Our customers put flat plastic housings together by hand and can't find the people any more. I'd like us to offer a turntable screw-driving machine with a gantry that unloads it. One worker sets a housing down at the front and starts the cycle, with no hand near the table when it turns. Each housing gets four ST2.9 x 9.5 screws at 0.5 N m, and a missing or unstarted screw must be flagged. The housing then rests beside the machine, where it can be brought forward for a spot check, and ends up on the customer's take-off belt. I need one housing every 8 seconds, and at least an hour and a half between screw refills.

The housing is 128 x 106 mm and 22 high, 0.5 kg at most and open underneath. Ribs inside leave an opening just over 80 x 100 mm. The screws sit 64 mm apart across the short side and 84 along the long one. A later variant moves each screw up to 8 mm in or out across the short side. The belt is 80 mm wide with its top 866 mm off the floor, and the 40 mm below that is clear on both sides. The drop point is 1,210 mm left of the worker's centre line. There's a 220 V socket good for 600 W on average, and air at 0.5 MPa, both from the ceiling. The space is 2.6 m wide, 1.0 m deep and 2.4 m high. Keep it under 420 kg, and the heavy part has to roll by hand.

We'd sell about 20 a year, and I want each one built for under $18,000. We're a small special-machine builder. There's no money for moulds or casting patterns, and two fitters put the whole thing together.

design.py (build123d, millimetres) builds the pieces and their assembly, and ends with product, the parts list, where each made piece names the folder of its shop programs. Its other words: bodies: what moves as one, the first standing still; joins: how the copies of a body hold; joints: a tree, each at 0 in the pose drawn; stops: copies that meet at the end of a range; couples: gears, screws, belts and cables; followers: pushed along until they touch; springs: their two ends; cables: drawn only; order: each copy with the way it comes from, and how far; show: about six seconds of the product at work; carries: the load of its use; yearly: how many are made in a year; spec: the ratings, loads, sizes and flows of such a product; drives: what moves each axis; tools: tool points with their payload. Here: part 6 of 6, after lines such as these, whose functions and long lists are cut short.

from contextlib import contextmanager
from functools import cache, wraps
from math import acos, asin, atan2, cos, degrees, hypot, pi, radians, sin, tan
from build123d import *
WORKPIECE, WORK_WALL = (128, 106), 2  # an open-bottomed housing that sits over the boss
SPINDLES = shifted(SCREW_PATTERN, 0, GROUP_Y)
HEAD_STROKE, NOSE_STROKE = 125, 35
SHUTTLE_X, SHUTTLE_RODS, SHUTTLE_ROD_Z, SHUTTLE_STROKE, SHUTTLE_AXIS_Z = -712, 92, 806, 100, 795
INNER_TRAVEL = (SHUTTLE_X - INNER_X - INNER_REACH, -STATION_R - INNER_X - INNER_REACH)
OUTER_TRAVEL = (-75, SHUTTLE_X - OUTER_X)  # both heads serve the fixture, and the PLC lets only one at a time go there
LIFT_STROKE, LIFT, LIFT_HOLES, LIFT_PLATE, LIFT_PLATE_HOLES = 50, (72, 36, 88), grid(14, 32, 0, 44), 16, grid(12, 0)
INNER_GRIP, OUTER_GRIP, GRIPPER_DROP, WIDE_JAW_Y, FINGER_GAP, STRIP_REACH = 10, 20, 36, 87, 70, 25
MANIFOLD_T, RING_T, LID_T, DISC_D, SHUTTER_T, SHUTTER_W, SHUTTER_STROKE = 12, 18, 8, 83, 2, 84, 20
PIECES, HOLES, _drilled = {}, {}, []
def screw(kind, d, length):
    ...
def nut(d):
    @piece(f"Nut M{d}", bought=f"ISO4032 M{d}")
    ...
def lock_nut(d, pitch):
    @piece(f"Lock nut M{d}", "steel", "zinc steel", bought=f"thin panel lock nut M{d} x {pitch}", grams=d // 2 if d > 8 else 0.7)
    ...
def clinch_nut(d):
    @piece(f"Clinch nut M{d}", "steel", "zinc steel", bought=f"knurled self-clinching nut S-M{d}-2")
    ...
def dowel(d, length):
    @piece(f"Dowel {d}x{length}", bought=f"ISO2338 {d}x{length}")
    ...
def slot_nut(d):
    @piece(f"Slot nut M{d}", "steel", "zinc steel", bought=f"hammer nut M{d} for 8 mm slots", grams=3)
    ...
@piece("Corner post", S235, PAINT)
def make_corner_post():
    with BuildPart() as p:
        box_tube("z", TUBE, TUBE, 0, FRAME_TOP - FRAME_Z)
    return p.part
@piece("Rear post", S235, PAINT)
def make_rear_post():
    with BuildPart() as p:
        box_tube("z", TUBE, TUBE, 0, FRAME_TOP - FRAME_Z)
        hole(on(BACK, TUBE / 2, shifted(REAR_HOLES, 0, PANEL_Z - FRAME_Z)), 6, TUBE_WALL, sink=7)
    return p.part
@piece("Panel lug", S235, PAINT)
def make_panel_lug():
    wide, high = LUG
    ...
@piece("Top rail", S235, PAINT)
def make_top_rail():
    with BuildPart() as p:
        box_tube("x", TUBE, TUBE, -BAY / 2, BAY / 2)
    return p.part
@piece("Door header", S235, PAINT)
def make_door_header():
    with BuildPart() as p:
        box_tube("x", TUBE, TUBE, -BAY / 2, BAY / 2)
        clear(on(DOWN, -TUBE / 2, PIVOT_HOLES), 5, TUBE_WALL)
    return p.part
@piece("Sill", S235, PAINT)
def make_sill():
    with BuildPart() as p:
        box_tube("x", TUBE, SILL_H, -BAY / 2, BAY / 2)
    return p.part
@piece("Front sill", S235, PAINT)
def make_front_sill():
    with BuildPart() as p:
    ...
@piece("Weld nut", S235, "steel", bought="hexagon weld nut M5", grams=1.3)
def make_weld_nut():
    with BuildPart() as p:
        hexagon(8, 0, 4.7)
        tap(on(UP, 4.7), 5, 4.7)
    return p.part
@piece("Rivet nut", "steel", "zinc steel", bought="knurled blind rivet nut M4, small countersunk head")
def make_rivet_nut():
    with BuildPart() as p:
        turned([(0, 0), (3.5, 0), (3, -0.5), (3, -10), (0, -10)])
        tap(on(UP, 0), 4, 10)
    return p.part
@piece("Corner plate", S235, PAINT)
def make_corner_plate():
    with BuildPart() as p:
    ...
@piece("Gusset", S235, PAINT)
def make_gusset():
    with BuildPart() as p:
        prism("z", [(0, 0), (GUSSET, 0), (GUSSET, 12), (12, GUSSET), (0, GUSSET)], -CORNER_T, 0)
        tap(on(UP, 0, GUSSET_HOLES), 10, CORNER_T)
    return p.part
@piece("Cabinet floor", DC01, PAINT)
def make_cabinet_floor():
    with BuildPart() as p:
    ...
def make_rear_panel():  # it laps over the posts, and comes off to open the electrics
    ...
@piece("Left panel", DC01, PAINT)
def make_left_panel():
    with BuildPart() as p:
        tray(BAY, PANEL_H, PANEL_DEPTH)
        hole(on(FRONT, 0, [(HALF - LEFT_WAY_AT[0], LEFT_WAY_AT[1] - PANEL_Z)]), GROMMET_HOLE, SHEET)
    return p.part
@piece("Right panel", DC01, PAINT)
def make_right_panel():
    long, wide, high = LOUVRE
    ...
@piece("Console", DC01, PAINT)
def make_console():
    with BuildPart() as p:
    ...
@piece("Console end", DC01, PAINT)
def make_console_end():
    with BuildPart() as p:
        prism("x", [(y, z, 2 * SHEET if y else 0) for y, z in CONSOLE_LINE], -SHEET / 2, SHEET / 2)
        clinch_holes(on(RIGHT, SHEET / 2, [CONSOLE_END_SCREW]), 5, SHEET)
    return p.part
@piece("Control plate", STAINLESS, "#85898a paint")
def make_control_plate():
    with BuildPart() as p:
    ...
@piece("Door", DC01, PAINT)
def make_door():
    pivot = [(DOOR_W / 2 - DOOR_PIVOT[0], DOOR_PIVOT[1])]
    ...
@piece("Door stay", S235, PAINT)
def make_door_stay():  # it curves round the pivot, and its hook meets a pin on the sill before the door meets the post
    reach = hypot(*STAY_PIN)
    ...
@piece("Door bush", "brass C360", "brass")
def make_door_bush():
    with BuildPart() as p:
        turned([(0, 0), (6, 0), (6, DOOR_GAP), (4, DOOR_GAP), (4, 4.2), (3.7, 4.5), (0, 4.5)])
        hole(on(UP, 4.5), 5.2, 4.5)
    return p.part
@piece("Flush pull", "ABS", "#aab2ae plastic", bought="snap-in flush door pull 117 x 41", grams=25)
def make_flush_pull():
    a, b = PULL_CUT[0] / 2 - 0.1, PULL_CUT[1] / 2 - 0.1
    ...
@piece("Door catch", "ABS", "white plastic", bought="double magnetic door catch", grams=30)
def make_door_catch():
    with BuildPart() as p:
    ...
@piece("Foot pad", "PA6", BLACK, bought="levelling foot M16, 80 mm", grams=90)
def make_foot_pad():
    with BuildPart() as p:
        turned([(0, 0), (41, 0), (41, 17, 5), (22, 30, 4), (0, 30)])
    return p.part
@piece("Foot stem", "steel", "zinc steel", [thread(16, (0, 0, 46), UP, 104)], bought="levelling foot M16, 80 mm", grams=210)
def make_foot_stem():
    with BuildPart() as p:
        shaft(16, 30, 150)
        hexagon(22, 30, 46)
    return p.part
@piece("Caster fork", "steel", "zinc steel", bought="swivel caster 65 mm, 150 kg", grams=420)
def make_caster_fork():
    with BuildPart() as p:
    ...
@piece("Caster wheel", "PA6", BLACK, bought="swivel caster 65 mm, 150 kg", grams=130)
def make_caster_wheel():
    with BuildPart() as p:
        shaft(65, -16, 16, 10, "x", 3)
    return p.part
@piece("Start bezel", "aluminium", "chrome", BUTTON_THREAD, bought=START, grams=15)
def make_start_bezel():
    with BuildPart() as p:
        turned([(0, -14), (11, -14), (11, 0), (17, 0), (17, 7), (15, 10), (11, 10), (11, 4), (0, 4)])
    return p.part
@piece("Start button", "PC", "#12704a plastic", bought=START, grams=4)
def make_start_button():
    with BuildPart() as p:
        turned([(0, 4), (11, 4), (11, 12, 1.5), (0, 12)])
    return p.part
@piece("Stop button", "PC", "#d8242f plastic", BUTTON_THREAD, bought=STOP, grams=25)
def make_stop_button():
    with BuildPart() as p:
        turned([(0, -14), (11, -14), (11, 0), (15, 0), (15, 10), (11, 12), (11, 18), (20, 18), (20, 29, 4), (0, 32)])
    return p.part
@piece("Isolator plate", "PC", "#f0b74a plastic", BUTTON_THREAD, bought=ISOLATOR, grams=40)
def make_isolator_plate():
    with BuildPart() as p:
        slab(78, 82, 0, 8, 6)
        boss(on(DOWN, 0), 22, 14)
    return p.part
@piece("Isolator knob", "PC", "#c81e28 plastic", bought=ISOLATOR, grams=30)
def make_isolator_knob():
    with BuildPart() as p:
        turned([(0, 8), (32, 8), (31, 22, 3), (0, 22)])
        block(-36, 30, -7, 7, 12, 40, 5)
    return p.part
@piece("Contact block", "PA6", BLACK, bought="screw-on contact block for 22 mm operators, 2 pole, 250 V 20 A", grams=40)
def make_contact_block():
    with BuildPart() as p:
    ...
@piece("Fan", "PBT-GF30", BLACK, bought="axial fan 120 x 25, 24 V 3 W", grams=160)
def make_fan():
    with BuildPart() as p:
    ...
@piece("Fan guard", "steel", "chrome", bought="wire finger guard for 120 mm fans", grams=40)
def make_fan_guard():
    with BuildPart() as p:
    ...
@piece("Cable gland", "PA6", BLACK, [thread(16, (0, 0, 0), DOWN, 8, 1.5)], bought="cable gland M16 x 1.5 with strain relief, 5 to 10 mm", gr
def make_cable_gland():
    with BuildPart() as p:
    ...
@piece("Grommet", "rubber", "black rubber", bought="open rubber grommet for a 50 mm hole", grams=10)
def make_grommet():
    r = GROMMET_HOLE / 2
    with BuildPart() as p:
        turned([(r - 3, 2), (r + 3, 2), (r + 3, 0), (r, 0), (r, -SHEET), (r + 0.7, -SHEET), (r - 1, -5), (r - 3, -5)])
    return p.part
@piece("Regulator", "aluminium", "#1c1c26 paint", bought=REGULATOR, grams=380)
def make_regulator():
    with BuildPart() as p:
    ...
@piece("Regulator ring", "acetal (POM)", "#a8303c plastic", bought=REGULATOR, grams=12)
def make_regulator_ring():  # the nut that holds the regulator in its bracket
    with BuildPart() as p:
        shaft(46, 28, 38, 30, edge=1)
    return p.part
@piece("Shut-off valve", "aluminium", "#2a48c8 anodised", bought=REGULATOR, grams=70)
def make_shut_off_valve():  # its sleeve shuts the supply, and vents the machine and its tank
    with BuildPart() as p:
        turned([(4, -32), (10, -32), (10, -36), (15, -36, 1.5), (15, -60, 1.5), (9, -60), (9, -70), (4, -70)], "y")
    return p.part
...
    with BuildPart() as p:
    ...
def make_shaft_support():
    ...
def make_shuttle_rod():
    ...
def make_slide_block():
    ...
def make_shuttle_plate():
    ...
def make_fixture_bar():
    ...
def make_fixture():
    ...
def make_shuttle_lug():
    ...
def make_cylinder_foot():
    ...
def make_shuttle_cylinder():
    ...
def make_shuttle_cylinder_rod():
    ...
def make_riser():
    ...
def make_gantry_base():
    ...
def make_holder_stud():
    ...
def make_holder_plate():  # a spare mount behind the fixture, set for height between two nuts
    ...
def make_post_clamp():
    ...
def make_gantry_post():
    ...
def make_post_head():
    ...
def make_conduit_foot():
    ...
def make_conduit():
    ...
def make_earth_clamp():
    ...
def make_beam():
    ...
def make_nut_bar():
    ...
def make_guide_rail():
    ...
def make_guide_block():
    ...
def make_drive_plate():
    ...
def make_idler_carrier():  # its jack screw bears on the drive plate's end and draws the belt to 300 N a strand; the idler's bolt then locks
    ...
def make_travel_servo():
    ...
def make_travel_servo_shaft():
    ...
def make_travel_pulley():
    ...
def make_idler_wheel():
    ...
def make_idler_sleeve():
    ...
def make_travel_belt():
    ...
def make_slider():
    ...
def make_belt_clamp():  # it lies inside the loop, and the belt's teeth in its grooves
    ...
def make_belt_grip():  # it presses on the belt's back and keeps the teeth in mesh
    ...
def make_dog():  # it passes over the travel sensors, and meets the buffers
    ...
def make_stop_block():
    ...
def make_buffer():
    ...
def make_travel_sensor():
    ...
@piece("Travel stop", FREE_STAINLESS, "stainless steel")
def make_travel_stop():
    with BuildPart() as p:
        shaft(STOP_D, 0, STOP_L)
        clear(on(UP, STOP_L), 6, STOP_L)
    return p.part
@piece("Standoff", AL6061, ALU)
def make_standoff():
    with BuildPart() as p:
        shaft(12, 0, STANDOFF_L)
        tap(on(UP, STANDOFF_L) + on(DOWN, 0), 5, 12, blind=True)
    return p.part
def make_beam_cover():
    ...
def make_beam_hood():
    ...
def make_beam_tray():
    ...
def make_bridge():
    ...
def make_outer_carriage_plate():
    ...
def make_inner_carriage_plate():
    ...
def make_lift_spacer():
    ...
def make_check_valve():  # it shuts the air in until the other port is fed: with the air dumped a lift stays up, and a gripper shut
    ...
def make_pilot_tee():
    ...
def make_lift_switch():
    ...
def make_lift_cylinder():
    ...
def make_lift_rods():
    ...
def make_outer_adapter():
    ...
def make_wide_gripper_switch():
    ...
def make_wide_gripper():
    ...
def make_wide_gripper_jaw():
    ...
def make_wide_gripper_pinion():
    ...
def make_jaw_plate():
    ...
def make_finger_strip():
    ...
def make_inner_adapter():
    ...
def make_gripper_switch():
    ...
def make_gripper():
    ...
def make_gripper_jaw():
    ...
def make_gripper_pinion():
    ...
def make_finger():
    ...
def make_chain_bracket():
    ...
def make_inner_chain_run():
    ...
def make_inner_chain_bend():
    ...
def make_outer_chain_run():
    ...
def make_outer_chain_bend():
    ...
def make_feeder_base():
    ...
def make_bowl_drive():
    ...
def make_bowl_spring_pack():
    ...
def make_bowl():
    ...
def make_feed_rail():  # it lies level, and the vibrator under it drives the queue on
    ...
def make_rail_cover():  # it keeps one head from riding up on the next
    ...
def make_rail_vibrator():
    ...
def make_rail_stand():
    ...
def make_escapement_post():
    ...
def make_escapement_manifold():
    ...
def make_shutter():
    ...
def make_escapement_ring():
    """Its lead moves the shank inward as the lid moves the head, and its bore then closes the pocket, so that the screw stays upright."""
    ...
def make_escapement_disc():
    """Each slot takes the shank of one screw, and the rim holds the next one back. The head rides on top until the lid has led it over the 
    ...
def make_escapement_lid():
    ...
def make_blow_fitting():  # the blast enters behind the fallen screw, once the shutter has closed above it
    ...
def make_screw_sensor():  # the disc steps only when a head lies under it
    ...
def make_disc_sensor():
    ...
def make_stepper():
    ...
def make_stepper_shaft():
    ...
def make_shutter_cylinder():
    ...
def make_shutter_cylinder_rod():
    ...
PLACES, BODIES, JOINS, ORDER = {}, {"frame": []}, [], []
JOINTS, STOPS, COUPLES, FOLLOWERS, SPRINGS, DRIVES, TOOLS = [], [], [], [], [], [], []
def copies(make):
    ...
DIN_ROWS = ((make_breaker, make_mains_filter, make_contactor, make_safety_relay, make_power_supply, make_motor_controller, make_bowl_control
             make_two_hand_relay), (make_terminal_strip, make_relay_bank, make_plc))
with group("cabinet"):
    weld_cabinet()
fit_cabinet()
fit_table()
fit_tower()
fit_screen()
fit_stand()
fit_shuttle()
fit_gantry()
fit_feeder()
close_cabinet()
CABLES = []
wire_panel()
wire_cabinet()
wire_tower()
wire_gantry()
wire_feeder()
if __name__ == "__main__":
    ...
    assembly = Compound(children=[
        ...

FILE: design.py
        *copies(make_shuttle_rod),  # Shuttle rod
        *copies(make_slide_block),  # Slide block
        *copies(make_shaft_support),  # Shaft support
        *copies(make_cylinder_foot),  # Cylinder foot
        *copies(make_shuttle_cylinder),  # Shuttle cylinder
        *copies(make_shuttle_cylinder_rod),  # Shuttle cylinder rod
        *copies(make_shuttle_lug),  # Shuttle lug
        *copies(make_shuttle_plate),  # Shuttle plate
        *copies(make_fixture_bar),  # Fixture bar
        *copies(make_fixture),  # Fixture
        *copies(make_riser),  # Riser
        *copies(make_gantry_base),  # Gantry base
        *copies(make_holder_stud),  # Holder stud
        *copies(make_holder_plate),  # Holder plate
        *copies(make_post_clamp),  # Post clamp
        *copies(make_gantry_post),  # Gantry post
        *copies(make_post_head),  # Post head
        *copies(make_conduit_foot),  # Conduit foot
        *copies(make_conduit),  # Conduit
        *copies(make_earth_clamp),  # Earth clamp
        *copies(make_conduit_bush),  # Conduit bush
        *copies(make_beam),  # Beam
        *copies(make_nut_bar),  # Nut bar
        *copies(make_guide_rail),  # Guide rail
        *copies(make_travel_sensor),  # Travel sensor
        *copies(make_guide_block),  # Guide block
        *copies(make_slider),  # Slider
        *copies(make_belt_clamp),  # Belt clamp
        *copies(make_belt_grip),  # Belt grip
        *copies(make_dog),  # Dog
        *copies(make_stop_block),  # Stop block
        *copies(make_buffer),  # Buffer
        *copies(make_drive_plate),  # Drive plate
        *copies(make_travel_servo),  # Travel servo
        *copies(make_travel_servo_shaft),  # Travel servo shaft
        *copies(make_travel_pulley),  # Travel pulley
        *copies(make_idler_sleeve),  # Idler sleeve
        *copies(make_idler_wheel),  # Idler wheel
        *copies(make_idler_carrier),  # Idler carrier
        *copies(make_travel_belt),  # Travel belt
        *copies(make_beam_tray),  # Beam tray
        *copies(make_beam_hood),  # Beam hood
        *copies(make_beam_cover),  # Beam cover
        *copies(make_chain_bracket),  # Chain bracket
        *copies(make_inner_chain_run),  # Inner chain run
        *copies(make_inner_chain_bend),  # Inner chain bend
        *copies(make_bridge),  # Bridge
        *copies(make_inner_carriage_plate),  # Inner carriage plate
        *copies(make_lift_spacer),  # Lift spacer
        *copies(make_lift_cylinder),  # Lift cylinder
        *copies(make_lift_rods),  # Lift rods
        *copies(make_lift_switch),  # Lift switch
        *copies(make_check_valve),  # Check valve
        *copies(make_pilot_tee),  # Pilot tee
        *copies(make_inner_adapter),  # Inner adapter
        *copies(make_gripper),  # Gripper
        *copies(make_gripper_jaw),  # Gripper jaw
        *copies(make_gripper_pinion),  # Gripper pinion
        *copies(make_gripper_switch),  # Gripper switch
        *copies(make_finger),  # Finger
        *copies(make_outer_chain_run),  # Outer chain run
        *copies(make_outer_chain_bend),  # Outer chain bend
        *copies(make_outer_carriage_plate),  # Outer carriage plate
        *copies(make_outer_adapter),  # Outer adapter
        *copies(make_wide_gripper),  # Wide gripper
        *copies(make_wide_gripper_jaw),  # Wide gripper jaw
        *copies(make_wide_gripper_pinion),  # Wide gripper pinion
        *copies(make_wide_gripper_switch),  # Wide gripper switch
        *copies(make_jaw_plate),  # Jaw plate
        *copies(make_finger_strip),  # Finger strip
        *copies(make_feeder_base),  # Feeder base
        *copies(make_bowl_drive),  # Bowl drive
        *copies(make_bowl_spring_pack),  # Bowl spring pack
        *copies(make_bowl),  # Bowl
        *copies(make_escapement_post),  # Escapement post
        *copies(make_escapement_manifold),  # Escapement manifold
        *copies(make_blow_fitting),  # Blow fitting
        *copies(make_stepper),  # Stepper
        *copies(make_stepper_shaft),  # Stepper shaft
        *copies(make_shutter_cylinder),  # Shutter cylinder
        *copies(make_shutter_cylinder_rod),  # Shutter cylinder rod
        *copies(make_shutter),  # Shutter
        *copies(make_escapement_disc),  # Escapement disc
        *copies(make_escapement_ring),  # Escapement ring
        *copies(make_rail_stand),  # Rail stand
        *copies(make_rail_vibrator),  # Rail vibrator
        *copies(make_feed_rail),  # Feed rail
        *copies(make_rail_cover),  # Rail cover
        *copies(make_escapement_lid),  # Escapement lid
        *copies(make_screw_sensor),  # Screw sensor
        *copies(make_disc_sensor),  # Disc sensor
        *copies(make_rear_panel),  # Rear panel
        *copies(screw("Button", 3, 6)),  # Button screw M3x6
        *copies(screw("Button", 3, 8)),  # Button screw M3x8
        *copies(screw("Button", 3, 10)),  # Button screw M3x10
        *copies(screw("Button", 4, 8)),  # Button screw M4x8
        *copies(screw("Button", 4, 12)),  # Button screw M4x12
        *copies(screw("Button", 5, 10)),  # Button screw M5x10
        *copies(screw("Button", 5, 30)),  # Button screw M5x30
        *copies(screw("Button", 6, 10)),  # Button screw M6x10
        *copies(screw("Button", 6, 12)),  # Button screw M6x12
        *copies(screw("Button", 6, 16)),  # Button screw M6x16
        *copies(screw("Cap", 3, 10)),  # Cap screw M3x10
        *copies(screw("Cap", 3, 25)),  # Cap screw M3x25
        *copies(screw("Cap", 4, 10)),  # Cap screw M4x10
        *copies(screw("Cap", 4, 12)),  # Cap screw M4x12
        *copies(screw("Cap", 4, 16)),  # Cap screw M4x16
        *copies(screw("Cap", 4, 20)),  # Cap screw M4x20
        *copies(screw("Cap", 4, 25)),  # Cap screw M4x25
        *copies(screw("Cap", 4, 30)),  # Cap screw M4x30
        *copies(screw("Cap", 4, 40)),  # Cap screw M4x40
        *copies(screw("Cap", 4, 50)),  # Cap screw M4x50
        *copies(screw("Cap", 5, 12)),  # Cap screw M5x12
        *copies(screw("Cap", 5, 16)),  # Cap screw M5x16
        *copies(screw("Cap", 5, 20)),  # Cap screw M5x20
        *copies(screw("Cap", 5, 25)),  # Cap screw M5x25
        *copies(screw("Cap", 5, 30)),  # Cap screw M5x30
        *copies(screw("Cap", 5, 40)),  # Cap screw M5x40
        *copies(screw("Cap", 5, 45)),  # Cap screw M5x45
        *copies(screw("Cap", 5, 50)),  # Cap screw M5x50
        *copies(screw("Cap", 6, 12)),  # Cap screw M6x12
        *copies(screw("Cap", 6, 16)),  # Cap screw M6x16
        *copies(screw("Cap", 6, 20)),  # Cap screw M6x20
        *copies(screw("Cap", 6, 25)),  # Cap screw M6x25
        *copies(screw("Cap", 6, 35)),  # Cap screw M6x35
        *copies(screw("Cap", 6, 40)),  # Cap screw M6x40
        *copies(screw("Cap", 8, 16)),  # Cap screw M8x16
        *copies(screw("Cap", 8, 20)),  # Cap screw M8x20
        *copies(screw("Cap", 8, 25)),  # Cap screw M8x25
        *copies(screw("Cap", 8, 35)),  # Cap screw M8x35

        *copies(screw("Cap", 8, 40)),  # Cap screw M8x40
        *copies(screw("Cap", 8, 55)),  # Cap screw M8x55
        *copies(screw("Cap", 12, 35)),  # Cap screw M12x35
        *copies(clinch_nut(3)),  # Clinch nut M3
        *copies(clinch_nut(4)),  # Clinch nut M4
        *copies(clinch_nut(5)),  # Clinch nut M5
        *copies(screw("Countersunk", 4, 20)),  # Countersunk screw M4x20
        *copies(screw("Countersunk", 5, 16)),  # Countersunk screw M5x16
        *copies(screw("Countersunk", 6, 20)),  # Countersunk screw M6x20
        *copies(screw("Countersunk", 8, 25)),  # Countersunk screw M8x25
        *copies(screw("Countersunk", 10, 25)),  # Countersunk screw M10x25
        *copies(screw("Countersunk", 10, 30)),  # Countersunk screw M10x30
        *copies(screw("Countersunk", 12, 35)),  # Countersunk screw M12x35
        *copies(dowel(3, 16)),  # Dowel 3x16
        *copies(dowel(3, 20)),  # Dowel 3x20
        *copies(dowel(3, 24)),  # Dowel 3x24
        *copies(dowel(4, 20)),  # Dowel 4x20
        *copies(dowel(6, 20)),  # Dowel 6x20
        *copies(dowel(6, 45)),  # Dowel 6x45
        *copies(lock_nut(5, 0.5)),  # Lock nut M5
        *copies(lock_nut(12, 1)),  # Lock nut M12
        *copies(lock_nut(14, 1.5)),  # Lock nut M14
        *copies(lock_nut(16, 1.5)),  # Lock nut M16
        *copies(lock_nut(20, 1.5)),  # Lock nut M20
        *copies(nut(4)),  # Nut M4
        *copies(nut(6)),  # Nut M6
        *copies(nut(8)),  # Nut M8
        *copies(nut(12)),  # Nut M12
        *copies(nut(16)),  # Nut M16
        *copies(screw("Set", 3, 3)),  # Set screw M3x3
        *copies(screw("Set", 4, 6)),  # Set screw M4x6
        *copies(screw("Set", 4, 8)),  # Set screw M4x8
        *copies(screw("Set", 5, 6)),  # Set screw M5x6
        *copies(screw("Set", 5, 10)),  # Set screw M5x10
        *copies(screw("Set", 5, 16)),  # Set screw M5x16
        *copies(screw("Set", 6, 20)),  # Set screw M6x20
        *copies(screw("Set", 8, 30)),  # Set screw M8x30
        *copies(slot_nut(4)),  # Slot nut M4
        *copies(slot_nut(6)),  # Slot nut M6
    ])

SPINDLE_TURNS = {f"spindle {k}": 9 * 360 for k in range(1, len(SPINDLES) + 1)}  # an ST2.9 x 9.5 is home in nine turns

product = {
    "name": "Four-station rotary screw-driving machine with unloading gantry",
    "yearly": 20,

    "pieces": PIECES,
    "bodies": BODIES,
    "joins": JOINS,
    "joints": JOINTS,
    "stops": STOPS,
    "couples": COUPLES,
    "followers": FOLLOWERS,
    "springs": SPRINGS,
    "drives": DRIVES,
    "tools": TOOLS,
    "carries": [{"on": ["Nest-1"], "newtons": 240}],  # four bits at 60 N, the most that their springs give
    # Supply rails
    #   220 V AC, 10 A: cord (3 x 1.5 mm2) through the gland to the isolator, then breaker and filter.
    #   Earth: the cord's third core to the terminal strip, and a wire each to the studs on panel, cabinet floor, top plate and gantry base;
    #     from the top plate on to the cable upright, and from the gantry base on to the conduit; motors by their own cables.
    #   220 V AC switched, 10 A: contactor to the terminal strip, for the six servo drives, the motor controller and the bowl controller.
    #   24 V DC, 6.3 A: power supply to the terminal strip, for PLC, safety relay, two-hand relay, screen, sensors, light and fan.
    #   24 V DC switched, 6 A: one contact of the safety relay each for contactor coil, dump valve, the relay bank's contacts and stepper driver.
    #   Air, 0.5 MPa: lockable shut-off valve, regulator, tank with relief valve and drain, dump valve, eight valves.
    # Loads, each with its driver or input and its cable
    #   Spindle servos 1 to 4 (5.8 A peak): servo drives 3 to 6; a 4 x 0.75 mm2 cable and an encoder cable each, up the upright.
    #   Travel servos (5.8 A peak): servo drives 1 and 2; motor and encoder cables through the left wall and the conduit.
    #   Travel sensors, a home and two limits to each axis: PLC inputs, by the same way.
    #   Gear motor and its brake (1.2 A): motor controller, one 6 x 0.75 mm2 cable. Dwell sensor: PLC input.
    #   Bowl (0.3 A) and rail vibrator (0.1 A): bowl controller. Stepper (1.5 A): stepper driver. Screw, disc and nest sensors: PLC inputs. All pass the table beside the bowl.
    #   Depth sensors, part sensor, head reed switches: PLC inputs; stack light: PLC outputs; all through the upright.
    #   Lifts (5/3) and grippers (bistable): stations 3 to 6 of the manifold; four tubes and two reed switch leads pass each chain.
    #   Head and shuttle (5/3), shutter and blast: stations 2, 7, 8 and 9. Shuttle reed switches, pressure switch: PLC inputs. Valve coils: relay bank, from PLC outputs.
    #   Start buttons: two-hand relay, which starts the PLC's cycle and resets the safety relay. Screen: 24 V and serial line from the PLC, through its post. Fan: 24 V terminals.
    #   Stop button: both channels of the safety relay, which cuts both switched rails and so dumps the air, whatever the PLC does.
    #     The servo drives then brake their motors, the dial's brake closes, and check valves hold head, lifts and grippers.
    "cables": CABLES,
    "order": ORDER,
    "show": [
        {"move": {"dial": 90, "escapement": 288, "inner travel": INNER_TRAVEL[1], "outer travel": OUTER_TRAVEL[1]}, "seconds": 1.1},
        {"move": {"head": NOSE_STROKE, "shutter": SHUTTER_STROKE, "inner lift": LIFT_STROKE, "outer lift": LIFT_STROKE}, "seconds": 0.5},
        {"move": {"head": HEAD_STROKE, **SPINDLE_TURNS, "shutter": 0, "inner grip": FINGER_GAP - WORKPIECE[0] / 2, "outer grip": WIDE_JAW_Y - STRIP_REACH - WORKPIECE[1] / 2}, "seconds": 1.1},
        {"move": {"head": 0, "inner lift": 0, "outer lift": 0}, "seconds": 0.7},
        {"move": {"dial": 180, "escapement": 576, "inner travel": INNER_TRAVEL[0], "outer travel": OUTER_TRAVEL[0]}, "seconds": 1.2},
        {"move": {"inner lift": LIFT_STROKE, "outer lift": LIFT_STROKE}, "seconds": 0.4},
        {"move": {"inner grip": 0, "outer grip": 0}, "seconds": 0.2},
        {"move": {"inner lift": 0, "outer lift": 0}, "seconds": 0.4},
        {"move": {"shuttle": SHUTTLE_STROKE, "inner travel": 0, "outer travel": 0}, "seconds": 0.8},
        {"move": {"shuttle": 0}, "seconds": 0.6},
    ],
    "spec": {"grams": 335000, "volts": 220, "watts": 600},
}
